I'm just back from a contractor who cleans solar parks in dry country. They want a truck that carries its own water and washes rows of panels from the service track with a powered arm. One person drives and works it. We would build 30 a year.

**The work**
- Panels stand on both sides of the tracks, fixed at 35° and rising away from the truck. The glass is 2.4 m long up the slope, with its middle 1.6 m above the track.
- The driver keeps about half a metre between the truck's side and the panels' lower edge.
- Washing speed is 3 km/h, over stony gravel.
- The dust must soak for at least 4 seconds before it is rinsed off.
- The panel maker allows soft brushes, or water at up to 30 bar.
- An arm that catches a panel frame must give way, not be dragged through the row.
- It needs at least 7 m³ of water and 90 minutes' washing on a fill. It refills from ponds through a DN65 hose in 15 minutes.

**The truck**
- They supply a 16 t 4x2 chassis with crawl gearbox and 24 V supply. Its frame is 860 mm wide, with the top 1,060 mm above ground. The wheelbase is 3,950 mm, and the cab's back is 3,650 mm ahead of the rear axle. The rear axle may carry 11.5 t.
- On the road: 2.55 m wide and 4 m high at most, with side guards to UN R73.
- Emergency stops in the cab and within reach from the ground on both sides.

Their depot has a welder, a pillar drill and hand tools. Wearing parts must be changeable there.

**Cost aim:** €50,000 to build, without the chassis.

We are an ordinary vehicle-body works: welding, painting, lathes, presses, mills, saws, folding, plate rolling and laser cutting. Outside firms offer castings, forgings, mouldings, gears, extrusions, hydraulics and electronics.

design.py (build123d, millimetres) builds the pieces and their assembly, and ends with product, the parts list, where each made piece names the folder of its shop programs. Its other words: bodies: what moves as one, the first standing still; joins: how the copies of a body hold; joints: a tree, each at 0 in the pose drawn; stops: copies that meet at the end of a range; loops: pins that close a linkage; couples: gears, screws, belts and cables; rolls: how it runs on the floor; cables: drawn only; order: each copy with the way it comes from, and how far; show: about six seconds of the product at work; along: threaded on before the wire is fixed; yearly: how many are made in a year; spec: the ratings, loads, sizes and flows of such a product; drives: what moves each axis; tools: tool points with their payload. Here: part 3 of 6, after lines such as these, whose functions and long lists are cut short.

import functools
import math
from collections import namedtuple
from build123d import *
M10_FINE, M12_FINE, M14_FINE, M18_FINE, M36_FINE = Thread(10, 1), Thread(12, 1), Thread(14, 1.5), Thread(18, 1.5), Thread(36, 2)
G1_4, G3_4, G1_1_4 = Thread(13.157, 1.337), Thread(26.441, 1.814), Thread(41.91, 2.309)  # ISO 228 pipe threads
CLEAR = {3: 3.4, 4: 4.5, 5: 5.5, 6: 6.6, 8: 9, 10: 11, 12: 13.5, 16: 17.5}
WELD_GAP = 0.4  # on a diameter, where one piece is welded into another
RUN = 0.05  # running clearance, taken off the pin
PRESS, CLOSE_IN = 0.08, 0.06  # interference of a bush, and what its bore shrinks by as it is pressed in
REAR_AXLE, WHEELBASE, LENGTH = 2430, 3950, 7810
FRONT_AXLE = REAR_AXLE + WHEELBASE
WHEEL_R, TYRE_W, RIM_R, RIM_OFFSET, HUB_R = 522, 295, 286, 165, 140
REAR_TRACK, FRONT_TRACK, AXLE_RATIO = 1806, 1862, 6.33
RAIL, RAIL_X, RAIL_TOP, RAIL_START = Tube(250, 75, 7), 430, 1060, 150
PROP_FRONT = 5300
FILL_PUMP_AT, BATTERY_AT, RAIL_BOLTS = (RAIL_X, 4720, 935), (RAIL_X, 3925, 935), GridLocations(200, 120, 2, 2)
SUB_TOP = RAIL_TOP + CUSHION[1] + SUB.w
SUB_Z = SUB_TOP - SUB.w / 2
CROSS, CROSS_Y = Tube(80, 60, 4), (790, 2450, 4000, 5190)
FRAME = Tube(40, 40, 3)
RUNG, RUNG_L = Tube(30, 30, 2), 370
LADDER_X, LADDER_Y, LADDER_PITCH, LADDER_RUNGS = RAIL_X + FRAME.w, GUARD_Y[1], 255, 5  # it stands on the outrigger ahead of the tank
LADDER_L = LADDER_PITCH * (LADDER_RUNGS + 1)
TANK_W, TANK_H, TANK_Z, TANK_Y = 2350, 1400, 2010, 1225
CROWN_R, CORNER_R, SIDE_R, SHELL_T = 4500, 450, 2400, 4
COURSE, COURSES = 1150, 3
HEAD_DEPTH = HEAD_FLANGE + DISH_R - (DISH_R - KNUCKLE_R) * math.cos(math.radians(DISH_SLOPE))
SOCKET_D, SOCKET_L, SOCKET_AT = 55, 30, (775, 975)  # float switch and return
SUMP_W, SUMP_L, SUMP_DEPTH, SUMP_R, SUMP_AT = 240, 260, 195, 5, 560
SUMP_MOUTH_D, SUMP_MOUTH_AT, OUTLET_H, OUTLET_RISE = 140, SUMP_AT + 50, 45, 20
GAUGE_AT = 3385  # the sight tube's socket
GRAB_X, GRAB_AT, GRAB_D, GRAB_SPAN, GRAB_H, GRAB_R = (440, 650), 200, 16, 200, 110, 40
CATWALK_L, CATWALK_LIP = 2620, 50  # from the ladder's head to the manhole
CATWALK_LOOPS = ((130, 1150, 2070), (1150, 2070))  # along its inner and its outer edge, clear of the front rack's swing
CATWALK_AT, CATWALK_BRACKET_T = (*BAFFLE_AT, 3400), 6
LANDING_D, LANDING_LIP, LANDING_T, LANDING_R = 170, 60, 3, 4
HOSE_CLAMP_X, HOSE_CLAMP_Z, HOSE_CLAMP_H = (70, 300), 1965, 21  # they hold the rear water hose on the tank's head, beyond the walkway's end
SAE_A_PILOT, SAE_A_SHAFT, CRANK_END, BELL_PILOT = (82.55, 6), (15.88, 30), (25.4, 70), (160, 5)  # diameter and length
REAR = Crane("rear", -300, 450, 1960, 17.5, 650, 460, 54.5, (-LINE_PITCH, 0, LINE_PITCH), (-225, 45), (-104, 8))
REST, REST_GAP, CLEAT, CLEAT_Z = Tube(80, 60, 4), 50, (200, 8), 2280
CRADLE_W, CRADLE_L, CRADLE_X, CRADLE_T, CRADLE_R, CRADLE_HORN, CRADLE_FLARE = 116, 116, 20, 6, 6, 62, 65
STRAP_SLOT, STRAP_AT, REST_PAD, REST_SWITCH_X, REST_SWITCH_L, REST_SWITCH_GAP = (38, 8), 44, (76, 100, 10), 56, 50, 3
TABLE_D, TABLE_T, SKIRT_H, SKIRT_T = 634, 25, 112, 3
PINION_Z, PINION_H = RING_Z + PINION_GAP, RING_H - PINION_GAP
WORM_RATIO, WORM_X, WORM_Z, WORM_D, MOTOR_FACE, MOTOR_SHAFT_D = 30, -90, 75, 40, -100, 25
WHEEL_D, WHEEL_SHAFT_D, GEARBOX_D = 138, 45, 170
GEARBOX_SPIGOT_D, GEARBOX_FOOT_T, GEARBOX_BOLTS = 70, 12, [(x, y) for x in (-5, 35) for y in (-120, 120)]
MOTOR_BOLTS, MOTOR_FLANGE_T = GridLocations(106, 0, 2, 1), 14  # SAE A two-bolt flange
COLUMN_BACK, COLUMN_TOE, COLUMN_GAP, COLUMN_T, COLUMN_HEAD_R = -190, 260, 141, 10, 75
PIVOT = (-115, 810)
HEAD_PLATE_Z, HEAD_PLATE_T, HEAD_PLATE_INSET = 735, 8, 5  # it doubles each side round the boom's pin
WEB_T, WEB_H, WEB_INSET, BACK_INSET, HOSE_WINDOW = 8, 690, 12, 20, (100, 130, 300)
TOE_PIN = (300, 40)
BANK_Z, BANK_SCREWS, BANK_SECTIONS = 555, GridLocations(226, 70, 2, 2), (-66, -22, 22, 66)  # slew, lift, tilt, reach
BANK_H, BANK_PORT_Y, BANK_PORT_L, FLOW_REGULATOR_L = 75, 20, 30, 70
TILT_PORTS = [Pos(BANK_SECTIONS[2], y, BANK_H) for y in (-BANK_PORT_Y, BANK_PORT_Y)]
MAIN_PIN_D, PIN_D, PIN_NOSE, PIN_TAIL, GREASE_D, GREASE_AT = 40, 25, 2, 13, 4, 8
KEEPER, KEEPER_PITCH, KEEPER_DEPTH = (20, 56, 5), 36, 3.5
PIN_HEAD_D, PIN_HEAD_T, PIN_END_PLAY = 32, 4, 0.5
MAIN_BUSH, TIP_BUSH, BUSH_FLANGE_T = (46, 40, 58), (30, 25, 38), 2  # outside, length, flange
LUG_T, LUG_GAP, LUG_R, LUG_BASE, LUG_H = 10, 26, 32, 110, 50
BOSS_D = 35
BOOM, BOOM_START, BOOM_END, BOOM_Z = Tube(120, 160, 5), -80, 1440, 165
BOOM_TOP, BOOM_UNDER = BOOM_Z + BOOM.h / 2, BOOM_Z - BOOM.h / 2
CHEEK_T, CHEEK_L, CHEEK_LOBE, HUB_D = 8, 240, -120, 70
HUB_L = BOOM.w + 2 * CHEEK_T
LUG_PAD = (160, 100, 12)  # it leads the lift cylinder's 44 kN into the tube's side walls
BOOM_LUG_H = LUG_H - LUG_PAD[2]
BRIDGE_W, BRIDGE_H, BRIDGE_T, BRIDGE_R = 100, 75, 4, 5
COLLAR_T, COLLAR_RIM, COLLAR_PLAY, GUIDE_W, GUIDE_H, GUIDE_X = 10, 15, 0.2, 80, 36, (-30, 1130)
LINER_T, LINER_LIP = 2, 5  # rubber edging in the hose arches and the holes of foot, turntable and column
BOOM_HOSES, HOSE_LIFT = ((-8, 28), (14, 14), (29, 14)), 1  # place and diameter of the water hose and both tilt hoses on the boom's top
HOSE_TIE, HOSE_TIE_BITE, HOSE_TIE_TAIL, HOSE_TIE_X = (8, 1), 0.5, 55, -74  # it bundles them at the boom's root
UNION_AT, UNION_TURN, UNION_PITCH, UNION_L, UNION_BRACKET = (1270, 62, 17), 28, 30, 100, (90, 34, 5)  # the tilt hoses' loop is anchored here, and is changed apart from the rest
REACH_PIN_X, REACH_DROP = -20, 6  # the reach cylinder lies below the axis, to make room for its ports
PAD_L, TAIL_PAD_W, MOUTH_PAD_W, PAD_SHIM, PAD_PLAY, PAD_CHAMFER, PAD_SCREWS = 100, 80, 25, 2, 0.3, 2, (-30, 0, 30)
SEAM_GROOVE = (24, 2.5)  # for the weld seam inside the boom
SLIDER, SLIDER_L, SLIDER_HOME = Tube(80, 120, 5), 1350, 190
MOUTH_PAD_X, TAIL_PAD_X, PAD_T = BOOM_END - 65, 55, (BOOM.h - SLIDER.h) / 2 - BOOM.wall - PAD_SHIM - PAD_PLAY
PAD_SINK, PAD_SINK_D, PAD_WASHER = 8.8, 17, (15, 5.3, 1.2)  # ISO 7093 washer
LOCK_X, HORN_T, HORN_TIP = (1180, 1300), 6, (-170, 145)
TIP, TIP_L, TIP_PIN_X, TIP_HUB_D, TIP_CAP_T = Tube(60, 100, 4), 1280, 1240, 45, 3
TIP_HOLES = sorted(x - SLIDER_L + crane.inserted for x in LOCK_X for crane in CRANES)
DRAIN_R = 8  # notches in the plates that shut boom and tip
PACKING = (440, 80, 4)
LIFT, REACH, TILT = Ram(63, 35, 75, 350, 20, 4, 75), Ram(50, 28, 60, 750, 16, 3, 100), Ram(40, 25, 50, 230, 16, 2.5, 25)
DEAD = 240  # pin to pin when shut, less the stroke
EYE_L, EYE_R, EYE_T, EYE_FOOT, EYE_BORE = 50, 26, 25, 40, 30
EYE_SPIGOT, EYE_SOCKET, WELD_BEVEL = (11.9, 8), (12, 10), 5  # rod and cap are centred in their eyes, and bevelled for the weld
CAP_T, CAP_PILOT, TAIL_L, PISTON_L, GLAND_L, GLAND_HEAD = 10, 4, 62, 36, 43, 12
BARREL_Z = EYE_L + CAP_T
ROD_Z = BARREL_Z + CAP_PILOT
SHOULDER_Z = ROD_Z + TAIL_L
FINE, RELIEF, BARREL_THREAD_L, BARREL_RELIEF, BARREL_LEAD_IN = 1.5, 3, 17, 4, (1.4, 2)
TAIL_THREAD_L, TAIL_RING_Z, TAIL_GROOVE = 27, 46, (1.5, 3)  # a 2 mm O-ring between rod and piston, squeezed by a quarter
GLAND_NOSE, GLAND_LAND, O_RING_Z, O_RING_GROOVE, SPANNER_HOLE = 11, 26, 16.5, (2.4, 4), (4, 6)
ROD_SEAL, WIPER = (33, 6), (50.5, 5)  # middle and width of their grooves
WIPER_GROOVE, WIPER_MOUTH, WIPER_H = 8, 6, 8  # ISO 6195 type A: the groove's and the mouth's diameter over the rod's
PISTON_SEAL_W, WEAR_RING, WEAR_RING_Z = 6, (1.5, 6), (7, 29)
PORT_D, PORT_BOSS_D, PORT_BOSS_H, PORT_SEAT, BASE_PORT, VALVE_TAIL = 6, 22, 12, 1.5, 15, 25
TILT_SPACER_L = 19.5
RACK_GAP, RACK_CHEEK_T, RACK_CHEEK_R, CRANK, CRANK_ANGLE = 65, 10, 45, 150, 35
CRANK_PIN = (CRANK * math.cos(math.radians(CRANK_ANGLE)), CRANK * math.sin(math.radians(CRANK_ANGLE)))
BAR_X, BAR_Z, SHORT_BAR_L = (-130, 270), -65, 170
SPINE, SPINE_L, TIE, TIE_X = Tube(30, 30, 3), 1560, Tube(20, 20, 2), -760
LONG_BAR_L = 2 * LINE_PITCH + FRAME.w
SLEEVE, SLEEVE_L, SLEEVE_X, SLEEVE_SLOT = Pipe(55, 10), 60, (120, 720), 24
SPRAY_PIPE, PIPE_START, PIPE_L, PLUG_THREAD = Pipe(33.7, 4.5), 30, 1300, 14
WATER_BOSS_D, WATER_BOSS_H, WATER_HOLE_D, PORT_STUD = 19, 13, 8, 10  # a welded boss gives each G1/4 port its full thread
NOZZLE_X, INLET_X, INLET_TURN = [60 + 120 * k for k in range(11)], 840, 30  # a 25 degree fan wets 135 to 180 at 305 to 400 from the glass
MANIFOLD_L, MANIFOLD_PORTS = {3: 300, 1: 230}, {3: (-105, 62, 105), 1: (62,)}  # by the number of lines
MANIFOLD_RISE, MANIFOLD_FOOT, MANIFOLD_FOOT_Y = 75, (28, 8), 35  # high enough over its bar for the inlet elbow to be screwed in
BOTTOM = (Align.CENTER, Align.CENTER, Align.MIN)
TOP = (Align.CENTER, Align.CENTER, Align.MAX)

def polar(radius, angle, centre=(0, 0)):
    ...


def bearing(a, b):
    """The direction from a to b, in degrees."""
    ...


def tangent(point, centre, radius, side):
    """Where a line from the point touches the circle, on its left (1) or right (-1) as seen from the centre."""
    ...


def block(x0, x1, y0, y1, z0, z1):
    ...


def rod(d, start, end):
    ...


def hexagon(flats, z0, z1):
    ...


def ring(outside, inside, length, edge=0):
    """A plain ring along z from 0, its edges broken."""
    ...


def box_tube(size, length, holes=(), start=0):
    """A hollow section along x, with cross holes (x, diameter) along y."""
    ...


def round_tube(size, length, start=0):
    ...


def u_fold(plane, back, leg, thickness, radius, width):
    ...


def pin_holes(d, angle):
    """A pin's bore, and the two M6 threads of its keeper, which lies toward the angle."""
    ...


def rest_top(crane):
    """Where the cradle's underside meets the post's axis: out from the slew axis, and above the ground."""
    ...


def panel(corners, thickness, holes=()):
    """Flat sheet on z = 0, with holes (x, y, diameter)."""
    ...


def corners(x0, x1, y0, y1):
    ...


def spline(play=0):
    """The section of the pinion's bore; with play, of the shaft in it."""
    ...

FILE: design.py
def make_worm_gearbox():
    """Its output shaft stands on the origin, its foot on z = 0."""
    with BuildPart() as part:
        add(block(-22, 55, -135, 135, 0, GEARBOX_FOOT_T))
        add([rod(GEARBOX_D, (0, 0, 0), (0, 0, 125)), rod(110, (0, 0, 125), (0, 0, 135)), rod(GEARBOX_SPIGOT_D - RUN, (0, 0, -12), (0, 0, 0))])
        add([rod(96, (WORM_X, MOTOR_FACE, WORM_Z), (WORM_X, 70, WORM_Z)), rod(116, (WORM_X, 60, WORM_Z), (WORM_X, 76, WORM_Z)), rod(70, (WORM_X, 76, WORM_Z), (WORM_X, 90, WORM_Z))])
        with BuildSketch(Plane.XZ.offset(-MOTOR_FACE) * Pos(WORM_X, WORM_Z)):
            SlotOverall(134, 70)
        extrude(amount=-22)
        with Locations(*[Plane.XZ.offset(-MOTOR_FACE) * Pos(WORM_X, WORM_Z) * at for at in MOTOR_BOLTS]):
            Cylinder(12 / 2, 22, align=TOP, mode=Mode.SUBTRACT)
        with Locations(*GEARBOX_BOLTS):
            Cylinder(CLEAR[12] / 2, GEARBOX_FOOT_T, align=BOTTOM, mode=Mode.SUBTRACT)
        add([rod(WHEEL_SHAFT_D + RUN, (0, 0, -12), (0, 0, 120)), rod(WHEEL_D + 2, (0, 0, WORM_Z - 15.1), (0, 0, WORM_Z + 15.1))], mode=Mode.SUBTRACT)
        add(rod(SAE_A_PILOT[0] + RUN, (WORM_X, MOTOR_FACE, WORM_Z), (WORM_X, MOTOR_FACE + SAE_A_PILOT[1] + 1, WORM_Z)), mode=Mode.SUBTRACT)
        add([rod(WORM_D + RUN, (WORM_X, MOTOR_FACE, WORM_Z), (WORM_X, 70, WORM_Z)), rod(50, (WORM_X, 49.9, WORM_Z), (WORM_X, 60.1, WORM_Z))], mode=Mode.SUBTRACT)
    return part.part


def make_worm_wheel_shaft():
    # the bought wheel and worm are drawn without their teeth, bearings and friction cones
    shoulder = PINION_Z + PINION_H
    with BuildPart() as part:
        with BuildSketch(Plane.XY.offset(PINION_Z + 1)):
            add(spline(RUN))
        extrude(amount=PINION_H - 1)
        add([rod(WHEEL_SHAFT_D, (0, 0, shoulder), (0, 0, 118)), rod(WHEEL_D, (0, 0, WORM_Z - 15), (0, 0, WORM_Z + 15))])
        add(rod(12, (0, 0, PINION_Z), (0, 0, PINION_Z + 30)), mode=Mode.SUBTRACT)
    return part.part


def make_worm():
    """Along z from the motor's face, inward."""
    with BuildPart() as part:
        add([rod(WORM_D, (0, 0, SAE_A_PILOT[1] + 1), (0, 0, 68 - MOTOR_FACE)), rod(48, (0, 0, 50 - MOTOR_FACE), (0, 0, 60 - MOTOR_FACE))])
        add([rod(MOTOR_SHAFT_D, (0, 0, 0), (0, 0, 46)), block(0, 15.8, -4, 4, 0, 46)], mode=Mode.SUBTRACT)
    return part.part


def make_slew_motor():
    """An orbital motor; its flange lies on z = 0, its body above."""
    with BuildPart() as part:
        with BuildSketch():
            SlotOverall(134, 70)
            Circle(46)
            with MOTOR_BOLTS:
                Circle(CLEAR[12] / 2, mode=Mode.SUBTRACT)
        extrude(amount=MOTOR_FLANGE_T)
        Cylinder(39, 135, align=BOTTOM)
        Cylinder(SAE_A_PILOT[0] / 2, SAE_A_PILOT[1], align=TOP)
        add([block(-30, 30, 0, 62, 30, 90), *[rod(18, (x, 62, 60), (x, 85, 60)) for x in (-16, 16)]])
        add([rod(MOTOR_SHAFT_D + RUN, (0, 0, -SAE_A_PILOT[1]), (0, 0, 100)), rod(56, (0, 0, 99.9), (0, 0, 115.1))], mode=Mode.SUBTRACT)
    return part.part


def make_slew_motor_shaft():
    with BuildPart() as part:
        add([rod(MOTOR_SHAFT_D, (0, 0, -42), (0, 0, 100)), rod(54, (0, 0, 100), (0, 0, 115)), block(0, 15.5, -4, 4, -40, -8)])
    return part.part


# ---------------------------------------------------------------- column: x out along the boom, z up from the turntable
def column_shoulder():
    return tangent((COLUMN_TOE, 0), PIVOT, COLUMN_HEAD_R, 1)


def column_slope():
    return bearing((COLUMN_TOE, 0), column_shoulder())


def make_column_side():
    with BuildPart() as part:
        with BuildSketch(Plane.XZ):
            Polygon((COLUMN_BACK, 0), (COLUMN_TOE, 0), column_shoulder(), (COLUMN_BACK, PIVOT[1]), align=None)
            with Locations(PIVOT):
                Circle(COLUMN_HEAD_R)
                Circle(MAIN_PIN_D / 2, mode=Mode.SUBTRACT)
        extrude(amount=COLUMN_T / 2, both=True)
    return part.part


def make_head_plate():
    """It follows the column's outline, a fillet weld's width inside it."""
    radius, back = COLUMN_HEAD_R - HEAD_PLATE_INSET, COLUMN_BACK + HEAD_PLATE_INSET
    x, z = polar(radius, column_slope() - 90, PIVOT)
    front = x + (HEAD_PLATE_Z - z) / math.tan(math.radians(column_slope()))
    with BuildPart() as part:
        with BuildSketch(Plane.XZ):
            Polygon((back, HEAD_PLATE_Z), (front, HEAD_PLATE_Z), (x, z), (back, PIVOT[1]), align=None)
            with Locations(PIVOT):
                Circle(radius)
                add(pin_holes(MAIN_PIN_D, -90), mode=Mode.SUBTRACT)
        extrude(amount=HEAD_PLATE_T / 2, both=True)
    return part.part


def hose_window(over=0):
    """The window in the column's back, this much larger all round."""
    width, height, at = HOSE_WINDOW
    with BuildSketch() as sketch:
        with Locations((at, 0)):
            RectangleRounded(height + 2 * over, width + 2 * over, 25 + over)
    return sketch.sketch


def make_column_back():
    """x up the column."""
    with BuildPart() as part:
        with BuildSketch():
            Rectangle(WEB_H, COLUMN_GAP, align=(Align.MIN, Align.CENTER))
            add(hose_window(), mode=Mode.SUBTRACT)
            with Locations(*[Pos(BANK_Z, 0) * at for at in BANK_SCREWS]):
                Circle(8 / 2, mode=Mode.SUBTRACT)
        extrude(amount=WEB_T)
    return part.part


def make_window_liner():
    with BuildPart() as part:
        with BuildSketch(Plane.XY.offset(-LINER_T)):
            add(hose_window(LINER_LIP))
            add(hose_window(-LINER_T), mode=Mode.SUBTRACT)
        extrude(amount=WEB_T + 2 * LINER_T)
        add(make_column_back(), mode=Mode.SUBTRACT)
    return part.part


def make_column_front():
    return panel(corners(0, WEB_H + 40, -COLUMN_GAP / 2, COLUMN_GAP / 2), WEB_T)


def make_toe_lug():
    """It stands on the turntable and leans on the column's front plate."""
    heel = (COLUMN_TOE - WEB_INSET, 0)
    toe, top = (TABLE_D / 2 - 5, 0), polar(95, column_slope(), heel)
    with BuildPart() as part:
        with BuildSketch(Plane.XZ):
            Polygon(heel, toe, tangent(toe, TOE_PIN, LUG_R, 1), tangent(top, TOE_PIN, LUG_R, -1), top, align=None)
            with Locations(TOE_PIN):
                Circle(LUG_R)
                add(pin_holes(PIN_D, 180), mode=Mode.SUBTRACT)
        extrude(amount=LUG_T / 2, both=True)
    return part.part


def make_valve_bank():
    """Four proportional sections between inlet and end plate; its foot lies on z = 0, the sections follow along x."""
    with BuildPart() as part:
        Box(250, 100, 8, align=BOTTOM)
        Box(200, 84, BANK_H, align=BOTTOM)
        for x in BANK_SECTIONS:
            add([rod(38, (x, -100, 45), (x, 100, 45)), Pos(x, 0) * hexagon(12, BANK_H, BANK_H + 4)])  # its coils, and its compensator's cap
        with Locations(*[(BANK_SECTIONS[k], y, BANK_H) for k in (0, 1, 3) for y in (-BANK_PORT_Y, BANK_PORT_Y)]):
            Cylinder(17 / 2, BANK_PORT_L, align=BOTTOM)
        with Locations(*TILT_PORTS):
            Cylinder(G1_4.d / 2, PORT_STUD + 3, align=TOP, mode=Mode.SUBTRACT)
        add([rod(20, (-125, y, 50), (-100, y, 50)) for y in (-15, 15)])
        add(rod(16, (-125, 0, 24), (-100, 0, 24)))  # the keyed plug of its loom
        with BANK_SCREWS:
            Cylinder(CLEAR[8] / 2, 16, mode=Mode.SUBTRACT)
    return part.part


# ---------------------------------------------------------------- pins and bushes
def greased_pin(d, grip):
    """Along z about the fork's middle; the keeper's slot and the nipple are at the +z end."""
    end = grip / 2 + PIN_TAIL
    with BuildPart() as part:
        add(rod(d - RUN, (0, 0, -grip / 2 - PIN_NOSE), (0, 0, end)))
        chamfer(part.edges().filter_by(GeomType.CIRCLE), 1)
        add(block(d / 2 - KEEPER_DEPTH, d, -d, d, grip / 2, grip / 2 + KEEPER[2] + 0.5), mode=Mode.SUBTRACT)
        add([rod(M10_FINE.d - M10_FINE.pitch, (0, 0, GREASE_AT - 4), (0, 0, end)), rod(M10_FINE.d, (0, 0, end - 8), (0, 0, end))], mode=Mode.SUBTRACT)
        add(rod(GREASE_D, (0, 0, GREASE_AT), (-d, 0, GREASE_AT)), mode=Mode.SUBTRACT)
    return part.part


MAIN_GRIP, EYE_GRIP, RACK_GRIP = COLUMN_GAP + 2 * (COLUMN_T + HEAD_PLATE_T), LUG_GAP + 2 * LUG_T, RACK_GAP + 2 * RACK_CHEEK_T


def make_boom_pin():
    return greased_pin(MAIN_PIN_D, MAIN_GRIP)


def make_eye_pin():
    return greased_pin(PIN_D, EYE_GRIP)


def make_rack_pin():
    return greased_pin(PIN_D, RACK_GRIP)


def headed_pin(grip):
    """Along z from under its head; an M10 bolt and a washer hold its other end."""
    end = grip + PIN_END_PLAY
    with BuildPart() as part:
        Cylinder((PIN_D - RUN) / 2, end, align=BOTTOM)
        Cylinder(PIN_HEAD_D / 2, PIN_HEAD_T, align=TOP)
        rims = part.edges().filter_by(GeomType.CIRCLE).sort_by(Axis.Z)
        chamfer([rims[0], rims[-1]], 1)
        add([rod(10, (0, 0, end - 20), (0, 0, end)), rod(8.5, (0, 0, end - 26), (0, 0, end))], mode=Mode.SUBTRACT)
    return part.part


def make_anchor_pin():
    return headed_pin(HUB_L)


def make_lock_pin():
    return headed_pin(SLIDER.w)


def make_keeper():
    with BuildPart() as part:
        with BuildSketch():
            RectangleRounded(*KEEPER[:2], 3)
            with GridLocations(0, KEEPER_PITCH, 1, 2):
                Circle(CLEAR[6] / 2, mode=Mode.SUBTRACT)
        extrude(amount=KEEPER[2])
    return part.part


def flanged_bush(bore, size):
    """The flange stands on z = 0, the body below it."""
    outside, length, flange = size
    with BuildPart() as part:
        Cylinder((outside + PRESS) / 2, length, align=TOP)
        Cylinder(flange / 2, BUSH_FLANGE_T, align=BOTTOM)
        Hole((bore + CLOSE_IN) / 2)
        chamfer(part.edges().filter_by(GeomType.CIRCLE).group_by(Axis.Z)[0], 0.5)
        chamfer(part.edges().filter_by(GeomType.CIRCLE).group_by(Axis.Z)[-1].sort_by(SortBy.RADIUS)[0], 0.5)
    return part.part


def make_boom_bush():
    return flanged_bush(MAIN_PIN_D, MAIN_BUSH)


def make_tip_bush():
    return flanged_bush(PIN_D, TIP_BUSH)


def make_eye_bush():
    return ring(EYE_BORE + PRESS, PIN_D + CLOSE_IN, EYE_T, 0.5)


def lug(height):
    """Its pin lies on the origin, its base below."""
    left, right = (-LUG_BASE / 2, -height), (LUG_BASE / 2, -height)
    with BuildPart() as part:
        with BuildSketch(Plane.XZ):
            Polygon(left, right, tangent(right, (0, 0), LUG_R, 1), tangent(left, (0, 0), LUG_R, -1), align=None)
            Circle(LUG_R)
            add(pin_holes(PIN_D, -90), mode=Mode.SUBTRACT)
        extrude(amount=LUG_T / 2, both=True)
    return part.part


def make_lug():
    return lug(BOOM_LUG_H)


def make_tilt_tab():
    return lug(LUG_H)


def make_lug_pad():
    with BuildPart() as part:
        with BuildSketch():
            RectangleRounded(*LUG_PAD[:2], 20)
        extrude(amount=LUG_PAD[2])
    return part.part


# ---------------------------------------------------------------- boom, slider and tip
def slider_faces():
    """The middle of each of the slider's four faces, z outward, with the width of its flat."""
    sizes = ((SLIDER.h, SLIDER.w), (SLIDER.w, SLIDER.h)) * 2
    return [(Rot(90 * k, 0, 0) * Pos(0, 0, height / 2), width - 4 * SLIDER.wall) for k, (height, width) in enumerate(sizes)]


def mouth_seats():
    """On the boom's inner walls, z inward: two pads to a face, which bear beside the slider's corners."""
    gap = PAD_PLAY + PAD_T + PAD_SHIM
    return [[face * Pos(MOUTH_PAD_X, side * (flat - MOUTH_PAD_W) / 2, gap) * Rot(180, 0, 0) for side in (-1, 1)] for face, flat in slider_faces()]


def make_boom_tube():
    with BuildPart() as part:
        add(box_tube(BOOM, BOOM_END - BOOM_START, start=BOOM_START))
        with Locations(Plane.XZ * Pos(REACH_PIN_X, -REACH_DROP)):
            Hole(BOSS_D / 2)
        with Locations(*[seat * Pos(x, 0) for pair in mouth_seats() for seat in pair for x in PAD_SCREWS[::2]]):
            Cylinder(CLEAR[5] / 2, BOOM.wall, align=TOP, mode=Mode.SUBTRACT)
    return part.part


def make_boom_cheek():
    top = BOOM_TOP - 2 * BOOM.wall
    with BuildPart() as part:
        with BuildSketch(Plane.XZ) as outline:
            Polygon((BOOM_START, top), (CHEEK_LOBE, -20), (-20, -90), (CHEEK_L, BOOM_UNDER), (CHEEK_L, top), align=None)
            fillet(outline.vertices().filter_by(lambda v: v.Y < 0), 70)
            Circle((HUB_D + WELD_GAP) / 2, mode=Mode.SUBTRACT)
            with Locations((REACH_PIN_X, BOOM_Z - REACH_DROP)):
                Circle(BOSS_D / 2, mode=Mode.SUBTRACT)
        extrude(amount=CHEEK_T / 2, both=True)
    return part.part


def make_boom_hub():
    return ring(HUB_D, MAIN_BUSH[0], HUB_L, 1)


def make_anchor_boss():
    return ring(BOSS_D - WELD_GAP, PIN_D, (HUB_L - LUG_GAP) / 2, 0.5)


def make_slider_boss():
    return ring(BOSS_D - WELD_GAP, PIN_D, (SLIDER.w - LUG_GAP) / 2, 0.5)

def make_tail_plate():
    """It shuts the boom's root, with a window for the tubes of the reach cylinder's valve."""
    with BuildPart() as part:
        with BuildSketch():
            RectangleRounded(BOOM.w - BOOM.wall, BOOM.h - BOOM.wall, 1.5 * BOOM.wall)
            with Locations((0, 52)):
                SlotOverall(60, 30, mode=Mode.SUBTRACT)
            with Locations((0, (BOOM.wall - BOOM.h) / 2)):
                Circle(DRAIN_R, mode=Mode.SUBTRACT)
        extrude(amount=TIP_CAP_T)
    return part.part


def hose_arch(foot, inner=0, outer=COLLAR_T):
    """An arch over the hoses, standing on y = foot; inner and outer are measured from the edge of its opening."""
    with BuildSketch() as sketch:
        with Locations((0, foot)):
            for edge, mode in ((outer, Mode.ADD), (inner, Mode.SUBTRACT)):
                RectangleRounded(GUIDE_W + 2 * edge, 2 * (GUIDE_H + edge), COLLAR_T + edge, mode=mode)
            Rectangle(2 * GUIDE_W, 2 * GUIDE_H, align=(Align.CENTER, Align.MAX), mode=Mode.SUBTRACT)
    return sketch.sketch


def collar(size, arch=False):
    """A frame round a tube's mouth; its arch holds the hoses at one side."""
    with BuildPart() as part:
        with BuildSketch():
            RectangleRounded(size.w + 2 * COLLAR_RIM, size.h + 2 * COLLAR_RIM, 6)
            RectangleRounded(size.w + COLLAR_PLAY, size.h + COLLAR_PLAY, 2 * size.wall, mode=Mode.SUBTRACT)
            if arch:
                add(hose_arch(size.w / 2 + COLLAR_RIM), rotation=-90)
        extrude(amount=COLLAR_T)
    return part.part


def make_boom_collar():
    return collar(BOOM)


def make_slider_collar():
    return collar(SLIDER, arch=True)


def make_hose_guide():
    with BuildPart() as part:
        extrude(hose_arch(0), amount=COLLAR_T)
    return part.part


def make_guide_liner():
    with BuildPart() as part:
        with BuildSketch(Plane.XY.offset(-LINER_T)):
            add(hose_arch(0, -LINER_T, LINER_LIP))
        extrude(amount=COLLAR_T + 2 * LINER_T)
        add(make_hose_guide(), mode=Mode.SUBTRACT)
    return part.part


def make_hose_tie():
    """Drawn tight round the water hose and both tilt hoses, which run along z; its tail stands up."""
    width, thickness = HOSE_TIE
    (x, d), *_ = BOOM_HOSES
    top = HOSE_LIFT + d
    with BuildPart() as part:
        with BuildSketch():
            add(hose_bundle(thickness))
            with Locations((x, top)):
                Rectangle(9, 7, align=(Align.CENTER, Align.MIN))
                Rectangle(thickness, HOSE_TIE_TAIL, align=(Align.CENTER, Align.MIN))
            add(hose_bundle(-HOSE_TIE_BITE), mode=Mode.SUBTRACT)
        extrude(amount=width / 2, both=True)
    return part.part


def hose_bundle(over):
    """The outline round the hoses on the boom's top, this much larger."""
    (a, large), (b, small) = (((x, HOSE_LIFT + d / 2), d / 2 + over) for x, d in BOOM_HOSES[::2])
    low, high = (bearing(a, b) + side * math.degrees(math.acos((large - small) / math.dist(a, b))) for side in (-1, 1))
    with BuildSketch() as sketch:
        Polygon(polar(large, low, a), polar(small, low, b), polar(small, high, b), polar(large, high, a), align=None)
        for centre, radius in ((a, large), (b, small)):
            with Locations(centre):
                Circle(radius)
    return sketch.sketch


def make_union_bracket():
    """The middle between its two holes lies on the origin; its tail stands on the boom."""
    (width, height, thickness), over = UNION_BRACKET, UNION_PITCH + 2
    holes = [(side * UNION_PITCH / 2, 0, M18_FINE.d + 0.5) for side in (-1, 1)]
    return panel(corners(over - width, over, -UNION_AT[2], height - UNION_AT[2]), thickness, holes)


def make_camera_bridge():
    """A strap over boom and hoses; its top lies on z = 0, its legs up."""
    with BuildPart() as part:
        add(u_fold(Plane.YZ, BOOM.w + 2 * BRIDGE_T, BRIDGE_H + BOOM.h - 2 * BOOM.wall, BRIDGE_T, BRIDGE_R, BRIDGE_W))
        Hole(CLEAR[10] / 2)
    return part.part


def make_camera():
    with BuildPart() as part:
        add([rod(10, (0, 0, -17), (0, 0, 0)), rod(44, (0, 0, 0), (0, 0, 6)), rod(16, (0, 0, 6), (0, 0, 95))])
        with Locations(Pos(10, 0, 105) * Rot(0, 90 - REAR.droop, 0)):
            Cylinder(20, 95)
            with Locations((-19, 0, 8)):
                Box(6, 46, 115)
    return part.part


def wear_pad(width):
    """Its bed lies on z = 0; both ends have a lead-in."""
    with BuildPart() as part:
        Box(PAD_L, width, PAD_T, align=BOTTOM)
        chamfer(part.edges().filter_by(Axis.Y).group_by(Axis.Z)[-1], PAD_CHAMFER)
    return part.part


def make_mouth_pad():
    with BuildPart() as part:
        add(wear_pad(MOUTH_PAD_W))
        with Locations(*[(x, 0) for x in PAD_SCREWS[::2]]):
            Hole(5 / 2)
    return part.part


def make_tail_pad():
    with BuildPart() as part:
        add(wear_pad(TAIL_PAD_W))
        with Locations((0, 0, PAD_T)):
            Box(PAD_L, *SEAM_GROOVE, align=TOP, mode=Mode.SUBTRACT)
        with Locations(*[(x, 0, PAD_T) for x in PAD_SCREWS]):
            CounterBoreHole(CLEAR[5] / 2, PAD_SINK_D / 2, PAD_SINK)
    return part.part


def pad_shim(width, screws):
    # a pack of leaves is drawn as one
    return panel(corners(-PAD_L / 2, PAD_L / 2, -width / 2, width / 2), PAD_SHIM, [(x, 0, CLEAR[5]) for x in screws])


def make_mouth_shim():
    return pad_shim(MOUTH_PAD_W, PAD_SCREWS[::2])


def make_tail_shim():
    return pad_shim(TAIL_PAD_W, PAD_SCREWS)


def reach_pin_on_slider():
    return REACH_PIN_X + DEAD + REACH.stroke - SLIDER_HOME


def make_slider_tube():
    with BuildPart() as part:
        add(box_tube(SLIDER, SLIDER_L, [(x, PIN_D) for x in LOCK_X]))
        with Locations(Plane.XZ * Pos(reach_pin_on_slider(), -REACH_DROP)):
            Hole(BOSS_D / 2)
        with Locations(*[face * Pos(TAIL_PAD_X + x, 0) for face, _ in slider_faces() for x in PAD_SCREWS]):
            Cylinder(5 / 2, SLIDER.wall, align=TOP, mode=Mode.SUBTRACT)
    return part.part


def make_hose_horn():
    """A spike on the slider's collar that keeps the hose loop from falling over the boom."""
    x, z = HORN_TIP
    with BuildPart() as part:
        with BuildSketch(Plane.XZ):
            Polygon((15, 40), (15, 64), (x + 8, z + 16), (x, z), (-10, 52), (-10, 40), align=None)
        extrude(amount=HORN_T / 2, both=True)
    return part.part


def make_tip_tube():
    return box_tube(TIP, TIP_L, [(TIP_PIN_X, TIP_HUB_D), *[(x, PIN_D) for x in TIP_HOLES]])


def make_tip_packing():
    length, height, thickness = PACKING
    return panel(corners(10, 10 + length, -height / 2, height / 2), thickness, [(x, 0, PIN_D) for x in TIP_HOLES])


def make_tip_hub():
    return ring(TIP_HUB_D - WELD_GAP, TIP_BUSH[0], TIP.w, 0.5)


def make_tip_cap():
    with BuildPart() as part:
        with BuildSketch():
            RectangleRounded(TIP.w - TIP.wall, TIP.h - TIP.wall, 1.5 * TIP.wall)
            with Locations((0, (TIP.wall - TIP.h) / 2)):
                Circle(DRAIN_R, mode=Mode.SUBTRACT)
        extrude(amount=TIP_CAP_T)
    return part.part


# ---------------------------------------------------------------- cylinders
def make_eye():
    """Its pin lies on the origin, its foot below."""
    left, right = (-EYE_FOOT / 2, -EYE_L), (EYE_FOOT / 2, -EYE_L)
    with BuildPart() as part:
        with BuildSketch(Plane.XZ):
            Polygon(left, right, tangent(right, (0, 0), EYE_R, 1), tangent(left, (0, 0), EYE_R, -1), align=None)
            Circle(EYE_R)
            Circle(EYE_BORE / 2, mode=Mode.SUBTRACT)
        extrude(amount=EYE_T / 2, both=True)
        with Locations((0, 0, -EYE_L)):
            Cylinder(EYE_SOCKET[0] / 2, EYE_SOCKET[1], align=BOTTOM, mode=Mode.SUBTRACT)
    return part.part


def eye_spigot():
    with BuildPart() as part:
        Cylinder(EYE_SPIGOT[0] / 2, EYE_SPIGOT[1], align=BOTTOM)
        chamfer(part.edges().sort_by(Axis.Z)[-1], 1)
    return part.part


def barrel_length(ram):
    return SHOULDER_Z - BARREL_Z + ram.stroke + GLAND_L


def port_heights(ram):
    return BASE_PORT, barrel_length(ram) - GLAND_L + GLAND_NOSE / 2


def gland_thread(ram):
    return ram.bore + 3


def barrel(ram):
    """Honed tube, threaded for the gland; its ports face +x."""
    end = barrel_length(ram)
    with BuildPart() as part:
        add(ring(ram.outside, ram.bore, end))
        with Locations((0, 0, end)):
            Cylinder(gland_thread(ram) / 2, BARREL_THREAD_L, align=TOP, mode=Mode.SUBTRACT)
        with Locations((0, 0, end - BARREL_THREAD_L)):
            Cylinder(gland_thread(ram) / 2 + 0.2, BARREL_RELIEF, align=TOP, mode=Mode.SUBTRACT)
        with Locations((0, 0, end - BARREL_THREAD_L - BARREL_RELIEF)):  # the seals' lead-in
            Cone(ram.bore / 2, (ram.bore + BARREL_LEAD_IN[0]) / 2, BARREL_LEAD_IN[1], align=TOP, mode=Mode.SUBTRACT)
        for z in port_heights(ram):
            add([rod(PORT_D, (0, 0, z), (ram.outside, 0, z)), rod(PORT_BOSS_D, (ram.outside / 2 - PORT_SEAT, 0, z), (ram.outside, 0, z))], mode=Mode.SUBTRACT)
    return part.part


def cap(ram):
    with BuildPart() as part:
        Cylinder(ram.outside / 2, CAP_T, align=BOTTOM)
        Cylinder((ram.bore - WELD_GAP) / 2, CAP_T + CAP_PILOT, align=BOTTOM)
        rims = part.edges().filter_by(GeomType.CIRCLE).sort_by(Axis.Z)
        chamfer([rims[0], rims[-1]], 1)
        add(eye_spigot(), rotation=(180, 0, 0))
    return part.part


def gland(ram):
    """Cast iron, in which the rod runs. From its nose: oil gallery, land with the O-ring's groove, thread, relief and head; seal and wiper grooves inside."""
    land = ram.bore - 0.1
    with BuildPart() as part:
        for d, top in ((ram.bore - 8, GLAND_NOSE), (land, GLAND_LAND), (gland_thread(ram), GLAND_L - RELIEF), (ram.bore - 0.4, GLAND_L), (ram.outside, GLAND_L + GLAND_HEAD)):
            add(rod(d, (0, 0, part.part.bounding_box().max.Z if part.part else 0), (0, 0, top)))
        Hole((ram.rod + RUN) / 2)
        with Locations((0, 0, WIPER[0])):
            Cylinder((ram.rod + WIPER_MOUTH) / 2, GLAND_HEAD, align=BOTTOM, mode=Mode.SUBTRACT)
        rims = part.edges().filter_by(GeomType.CIRCLE)
        chamfer([*rims.group_by(Axis.Z)[-1], *rims.group_by(Axis.Z)[0], rims.group_by(Axis.Z)[1].sort_by(SortBy.RADIUS)[-1]], 0.8)
        depth, width = O_RING_GROOVE
        add(Pos(0, 0, O_RING_Z - width / 2) * ring(ram.outside, ram.bore - 2 * depth, width), mode=Mode.SUBTRACT)
        for (z, width), over in ((ROD_SEAL, 2 * ram.lip), (WIPER, WIPER_GROOVE)):
            with Locations((0, 0, z)):
                Cylinder((ram.rod + over) / 2, width, mode=Mode.SUBTRACT)
        with Locations((0, 0, GLAND_L + GLAND_HEAD)):
            with PolarLocations(spanner_radius(ram), 2):
                Cylinder(SPANNER_HOLE[0] / 2, SPANNER_HOLE[1], align=TOP, mode=Mode.SUBTRACT)
    return part.part


def spanner_radius(ram):
    return ram.outside / 2 - 4.5


def piston(ram):
    with BuildPart() as part:
        add(ring(ram.bore - 0.6, ram.tail + RUN, PISTON_L, 0.8))
        for z, (depth, width) in ((PISTON_L / 2, (ram.lip, PISTON_SEAL_W)), *[(z, WEAR_RING) for z in WEAR_RING_Z]):
            add(Pos(0, 0, z - width / 2) * ring(ram.bore + 1, ram.bore - 0.1 - 2 * depth, width), mode=Mode.SUBTRACT)
    return part.part


def rod_length(ram):
    return DEAD + ram.stroke - EYE_L - ROD_Z


def piston_rod(ram):
    with BuildPart() as part:
        add([rod(ram.tail, (0, 0, 0), (0, 0, TAIL_L)), rod(ram.rod - RUN, (0, 0, TAIL_L), (0, 0, rod_length(ram)))])
        rims = part.edges().filter_by(GeomType.CIRCLE)
        chamfer([rims.sort_by(Axis.Z)[0], rims.group_by(Axis.Z)[1].sort_by(SortBy.RADIUS)[-1]], 1)
        chamfer(part.edges().sort_by(Axis.Z)[-1], WELD_BEVEL)
        with Locations((0, 0, rod_length(ram))):
            add(eye_spigot())
        depth, width = TAIL_GROOVE
        add(Pos(0, 0, TAIL_THREAD_L) * ring(ram.rod, ram.tail - 2.4, RELIEF), mode=Mode.SUBTRACT)
        add(Pos(0, 0, TAIL_RING_Z - width / 2) * ring(ram.rod, ram.tail - 2 * depth, width), mode=Mode.SUBTRACT)
    return part.part


def make_lift_barrel():
    return barrel(LIFT)


def make_lift_cap():
    return cap(LIFT)


def make_lift_gland():
    return gland(LIFT)


def make_lift_piston():
    return piston(LIFT)


def make_lift_rod():
    return piston_rod(LIFT)


def make_reach_barrel():
    return barrel(REACH)


def make_reach_cap():
    return cap(REACH)


def make_reach_gland():
    return gland(REACH)


def make_reach_piston():
    return piston(REACH)


def make_reach_rod():
    return piston_rod(REACH)


def make_tilt_barrel():
    return barrel(TILT)


def make_tilt_cap():
    return cap(TILT)


def make_tilt_gland():
    return gland(TILT)


def make_tilt_piston():
    return piston(TILT)


def make_tilt_rod():
    return piston_rod(TILT)


def make_port_boss():
    return ring(PORT_BOSS_D - WELD_GAP, M14_FINE.d, PORT_BOSS_H)


def seal(outside, inside, width):
    """A bought seal about z = 0; its lip is drawn into what it presses on."""
    with BuildPart() as part:
        Cylinder(outside / 2, width - 0.3)
        Hole(inside / 2)
    return part.part


def make_piston_seal(ram):
    return seal(ram.bore + 1, ram.bore - 0.1 - 2 * ram.lip, PISTON_SEAL_W - 1)


def make_wear_ring(ram):
    with BuildPart() as part:
        add(seal(ram.bore - 0.1, ram.bore - 0.1 - 2 * WEAR_RING[0], WEAR_RING[1]))
        Box(ram.bore, 2, ram.bore, align=(Align.MIN, Align.CENTER, Align.CENTER), mode=Mode.SUBTRACT)
    return part.part


def make_rod_seal(ram):
    return seal(ram.rod + 2 * ram.lip, ram.rod - 1, ROD_SEAL[1] - 0.5)


def make_wiper(ram):
    """About the middle of its groove; its lip stands out of the gland, and is drawn into the rod."""
    r, heel, neck, half = ram.rod / 2, (ram.rod + WIPER_GROOVE) / 2, (ram.rod + WIPER_MOUTH - 0.5) / 2, WIPER[1] / 2 - 0.2
    with BuildPart() as part:
        with BuildSketch(Plane.XZ):
            Polygon((r + 0.8, -half), (heel, -half), (heel, half), (neck, half), (r + 0.8, WIPER_H - half), (r - 0.4, WIPER_H - half), (r + 0.8, 0), align=None)
        revolve(axis=Axis.Z)
    return part.part


def make_o_ring(bore, cord):
    with BuildPart() as part:
        Torus((bore + cord) / 2, cord / 2)
    return part.part


# ---------------------------------------------------------------- rack
def make_rack_cheek():
    low, high = BAR_X[0] + FRAME.w / 2, BAR_X[1] - FRAME.w / 2
    under, over = BAR_Z - FRAME.h / 2, BAR_Z + FRAME.h / 2
    across = bearing((0, 0), CRANK_PIN) + math.degrees(math.acos((RACK_CHEEK_R - LUG_R) / CRANK))
    with BuildPart() as part:
        with BuildSketch(Plane.XZ):
            Polygon((low, under), (high, under), (high, over), tangent((high, over), CRANK_PIN, LUG_R, 1), polar(LUG_R, across, CRANK_PIN),
                    polar(RACK_CHEEK_R, across), tangent((low, over), (0, 0), RACK_CHEEK_R, -1), (low, over), align=None)
            Circle(RACK_CHEEK_R)
            with Locations(CRANK_PIN):
                Circle(LUG_R)
            with Locations((0, 0), CRANK_PIN):
                add(pin_holes(PIN_D, -90), mode=Mode.SUBTRACT)
        extrude(amount=RACK_CHEEK_T / 2, both=True)
    return part.part


def make_tilt_spacer():
    return ring(BOSS_D, PIN_D + 0.3, TILT_SPACER_L, 0.5)


def make_long_bar():
    return box_tube(FRAME, LONG_BAR_L)


def make_short_bar():
    return box_tube(FRAME, SHORT_BAR_L)


def make_side_bar():
    return box_tube(FRAME, BAR_X[1] - BAR_X[0] - FRAME.w)


def make_rack_tie():
    return box_tube(TIE, LONG_BAR_L)


def make_spine():
    return box_tube(SPINE, SPINE_L)


def make_pipe_sleeve():
    """An M8 bolt with a jam nut pinches the pipe from the side; the nozzles' bosses pass through the slot."""
    with BuildPart() as part:
        add(round_tube(SLEEVE, SLEEVE_L, -SLEEVE_L / 2))
        Box(SLEEVE_L, SLEEVE_SLOT, SLEEVE.d, align=TOP, mode=Mode.SUBTRACT)
        add(rod(8, (0, 0, 0), (0, SLEEVE.d, 0)), mode=Mode.SUBTRACT)
    return part.part


def water_pipe(start, length, taps):
    """Pipe along x, tapped G3/4 at both ends and drilled under each boss (x, +1 up or -1 down)."""
    end = start + length
    with BuildPart() as part:
        add(round_tube(SPRAY_PIPE, length, start))
        add([rod(G3_4.d, (x, 0, 0), (x + PLUG_THREAD, 0, 0)) for x in (start, end - PLUG_THREAD)], mode=Mode.SUBTRACT)
        add([rod(WATER_HOLE_D, (x, 0, 0), (x, 0, side * SPRAY_PIPE.d)) for x, side in taps], mode=Mode.SUBTRACT)
    return part.part


def spray_taps():
    return [(x, -1) for x in NOZZLE_X] + [(INLET_X, 1)]


def make_spray_pipe():
    return water_pipe(PIPE_START, PIPE_L, spray_taps())


def manifold_taps(lines):
    return [(x, side) for x in MANIFOLD_PORTS[lines] for side in (-1, 1)]


def make_rear_manifold():
    return water_pipe(-MANIFOLD_L[3] / 2, MANIFOLD_L[3], manifold_taps(3))


def make_front_manifold():
    return water_pipe(-MANIFOLD_L[1] / 2, MANIFOLD_L[1], manifold_taps(1))


def make_manifold_foot():
    """The manifold's axis lies on the origin."""
    width, thickness = MANIFOLD_FOOT
    with BuildPart() as part:
        with BuildSketch(Plane.XZ):
            Rectangle(width, MANIFOLD_RISE, align=(Align.CENTER, Align.MAX))
            Circle(SPRAY_PIPE.d / 2, mode=Mode.SUBTRACT)
        extrude(amount=thickness / 2, both=True)
    return part.part


# ================================================================ the plan of assembly: each copy's place, body, way in and joins
PLACES, BODIES, JOINS = {}, {"truck": []}, []
JOINTS, STOPS, LOOPS, COUPLES, DRIVES, TOOLS = [], [], [], [], [], []
SLEW_POSE = {}  # a crane slews over the tank with all its cylinders out: boom up, rack in line with it
RIGHT, LEFT, AHEAD, BACK, UP, DOWN = (1, 0, 0), (-1, 0, 0), (0, 1, 0), (0, -1, 0), (0, 0, 1), (0, 0, -1)
SIDES = (-1, 1)
WORLD, FLIP, ACROSS = Location(), Rot(180, 0, 0), Rot(-90, 0, 0)  # ACROSS turns z to +y


def lay(origin, x, z=UP):
    return Location(Plane(origin, x_dir=x, z_dir=z))


def spot(frame, point=(0, 0, 0)):
    return [round(v, 3) for v in (frame * Pos(*point)).position]


def heading(frame, way):
    return [round(v, 6) for v in (frame * Pos(*way)).position - frame.position]


class Bench:
    """A group that is built aside. Places and ways are given in its frame."""

    def __init__(self, name, body="truck", frame=WORLD):
        self.name, self.body, self.frame, self.steps = name, body, frame, []

    def copy(self, piece, at, body=None):
        PLACES.setdefault(piece, []).append(self.frame * at)
        name = f"{piece}-{len(PLACES[piece])}"
        BODIES.setdefault(body or self.body, []).append(name)
        return name

    def put(self, names, way=None, travel=300, path=None):
        step = {"put": names}
        if path and self.steps:
            step["path"] = [heading(self.frame, move) for move in path]
        elif way and self.steps:
            step |= {"from": heading(self.frame, way), "travel": travel}
        self.steps.append(step)

    def fit(self, piece, at, way=None, travel=300, path=None, body=None, **joins):
        """One copy, or a list of them in one step; joins: weld=[copies], press=[copies]."""
        names = [self.copy(piece, place, body) for place in (at if isinstance(at, list) else [at])]
        self.put(names, way, travel, path)
        JOINS.extend([name, other, kind] for kind, others in joins.items() for name in names for other in others)
        return names if isinstance(at, list) else names[0]

    def screw(self, piece, places, travel=80, body=None, then=(), **joins):
        """Fasteners and fittings that go in side by side along their own z; then: their further way out."""
        path = [heading(places[0], (0, 0, travel)), *then] if then else None
        return self.fit(piece, list(places), heading(places[0], UP), travel, path, body, **joins)

    def bolt(self, piece, nut, places, grip, head_way=(), nut_way=(), nut_travel=40):
        """Through bolts with their nuts."""
        self.screw(piece, places, then=head_way)
        self.screw(nut, [at * Pos(0, 0, -grip) * FLIP for at in places], nut_travel, then=nut_way)

    def cap(self, piece, tube, length, ends=(0, 1)):
        """Plastic inserts in the ends of a hollow section."""
        name, number = tube.rsplit("-", 1)
        frame = self.frame.inverse() * PLACES[name][int(number) - 1]
        for end in ends:
            self.screw(piece, [frame * lay((end * length, 0, 0), AHEAD, (2 * end - 1, 0, 0))], 30, press=[tube])

    def take(self, group, way=None, travel=300, path=None):
        first = not self.steps
        self.steps.append({"group": group.name, "steps": group.steps})
        self.put(["@" + group.name], None if first else way, travel, path)


def hinge(name, on, moves, frame, axis=UP, **words):
    JOINTS.append({"name": name, "type": "hinge", "on": on, "moves": moves, "at": spot(frame), "axis": heading(frame, axis), **words})


def slide(name, on, moves, frame, axis, span):
    JOINTS.append({"name": name, "type": "slide", "on": on, "moves": moves, "at": spot(frame), "axis": heading(frame, axis), "range": span})


def plan_chassis(line):
    axle = Pos(0, REAR_AXLE, WHEEL_R)
    parts = [line.copy(piece, WORLD) for piece in ("Chassis frame", "Cab", "Cab glass", "Driveline")]
    parts += [line.copy("Axle housing", axle), line.copy("Axle shaft", axle, "rear wheels"), line.copy("Prop shaft", axle, "prop shaft")]
    twins = {}
    for side in SIDES:
        for outward in SIDES:
            wheel = lay((side * (REAR_TRACK / 2 + outward * RIM_OFFSET), REAR_AXLE, WHEEL_R), AHEAD, (-side * outward, 0, 0))
            twins[side, outward] = [line.copy(piece, wheel, "rear wheels") for piece in ("Rim", "Tyre")]
        parts += twins[side, -1]
    for side, name in zip(SIDES, ("left front wheel", "right front wheel")):
        wheel = lay((side * FRONT_TRACK / 2, FRONT_AXLE, WHEEL_R), AHEAD, (side, 0, 0))
        parts += [line.copy(piece, wheel, name) for piece in ("Front hub", "Rim", "Tyre")]
        hinge(name, "truck", name, Pos(wheel.position), LEFT)
    line.put(parts)
    for side in SIDES:
        line.put(twins[side, 1], (side, 0, 0), 400)
    hinge("travel", "truck", "rear wheels", axle, LEFT)
    hinge("prop shaft", "truck", "prop shaft", axle * Pos(0, PROP_FRONT - REAR_AXLE + 75, 0), AHEAD)
    COUPLES.append({"follows": "prop shaft", "drive": "travel", "ratio": AXLE_RATIO, "between": ["Prop shaft-1", "Axle shaft-1"], "unit": True})
    DRIVES.append({"joint": "travel", "by": ["Driveline-1", "Prop shaft-1"], "rated": 25000, "peak": 32000, "speed": 92, "brake": True})  # 3 km/h in the crawl gear
    for piece, seat in (("Fill pump", FILL_PUMP_AT), ("Battery", BATTERY_AT)):
        line.fit(piece, Pos(seat), RIGHT, 900)
        line.bolt("Bolt M16x45", "Nut M16", [lay(seat, AHEAD, LEFT) * at * Pos(0, 0, RAIL.wall) for at in RAIL_BOLTS], RAIL.wall + 15, head_way=[(-80, 0, 0)])


TANK = Pos(0, TANK_Y, TANK_Z) * Rot(90, 0, 0)
TANK_BOTTOM = TANK_Z - TANK_H / 2
FLOAT_SOCKET, RETURN_SOCKET = (lay((0, TANK_Y + z, TANK_BOTTOM + SHELL_T - SOCKET_L), RIGHT, DOWN) for z in SOCKET_AT)
SUMP = Pos(0, TANK_Y + SUMP_AT, TANK_BOTTOM - SUMP_DEPTH)
OUTLET_SOCKET = SUMP * lay((0, SHELL_T - SUMP_L / 2 - SOCKET_L, OUTLET_H), RIGHT, BACK) * Rot(0, 0, OUTLET_RISE)
DRAIN_SOCKET = SUMP * lay((0, 0, SHELL_T - SOCKET_L), RIGHT, DOWN)
HOSE_CLAMPS = [lay((x, TANK_Y - HEAD_DEPTH, HOSE_CLAMP_Z), RIGHT, BACK) for x in HOSE_CLAMP_X]
GAUGE_SOCKET = lay((0, TANK_Y + GAUGE_AT, TANK_BOTTOM + SHELL_T - SOCKET_L), AHEAD, DOWN)


def plan_catwalk(shop, outrigger, crown):
    """The way to the manhole: up the side guard's rails to a step, up the ladder ahead of the tank, and back along its top."""
    middle, top, end = LADDER_X + RUNG_L / 2, SUB_TOP + LADDER_L, LADDER_Y + FRAME.w / 2
    brackets = [shop.fit("Catwalk bracket", TANK * Pos(0, 0, -z), UP, weld=[crown[z // COURSE]]) for z in CATWALK_AT]
    catwalk = shop.fit("Catwalk", lay((middle, end - CATWALK_L / 2, top), AHEAD, DOWN), UP, weld=brackets)
    shop.fit("Grab loop", [lay((middle + side * (RUNG_L / 2 - GRAB_D), end - y, top), AHEAD) for side, row in zip(SIDES, CATWALK_LOOPS) for y in row], UP, weld=[catwalk])
    stiles = shop.fit("Ladder stile", [lay((middle + side * (RUNG_L + FRAME.w) / 2, LADDER_Y, SUB_TOP), UP, RIGHT) for side in SIDES], AHEAD, weld=[outrigger, catwalk])
    shop.fit("Rung", [Pos(LADDER_X, LADDER_Y, SUB_TOP + LADDER_PITCH * (k + 1)) for k in range(LADDER_RUNGS)], AHEAD, weld=stiles)
    shop.fit("Landing", lay((middle + RUNG_L, end + LANDING_D / 2, SUB_TOP), RIGHT, DOWN), UP, weld=[outrigger])
    return stiles


def rest_frame(crane):
    """On the ground under a rest, x out along the stowed boom."""
    return Pos(crane.x, crane.y, 0) * Rot(0, 0, 180 + crane.stowed[0]) * Pos(rest_top(crane)[0], 0, 0)


def cradle_frame(crane):
    return rest_frame(crane) * Pos(0, 0, rest_top(crane)[1]) * Rot(0, -crane.stowed[1], 0)


def rest_switch(crane):
    return cradle_frame(crane) * Pos(REST_SWITCH_X, 0, CRADLE_T + REST_PAD[2] - REST_SWITCH_GAP)


def plan_rest(shop, crane, cross_member, head):
    at = rest_frame(crane)
    post = shop.fit(f"{crane.name.title()} rest", at * lay((0, 0, SUB_Z + CROSS.h / 2), UP, RIGHT), UP, 1700, weld=[cross_member])
    shop.fit("Rest cleat", at * Pos(0, 0, CLEAT_Z) * Rot(0, 0, -180 - REAR.stowed[0]), UP, 800, weld=[post, head])
    return shop.fit("Cradle", cradle_frame(crane), UP, weld=[post])


def plan_sump(floor):
    shop = Bench("sump")
    trough = shop.fit("Sump trough", SUMP, weld=[floor])
    for side in SIDES:
        shop.screw("Sump side", [SUMP * lay((side * SUMP_W / 2, 0, 0), (0, side, 0), (side, 0, 0))], weld=[trough, floor])
    for at in (OUTLET_SOCKET, DRAIN_SOCKET):
        shop.screw("Tank socket", [at * Pos(0, 0, -SOCKET_L)], weld=[trough])
    return shop
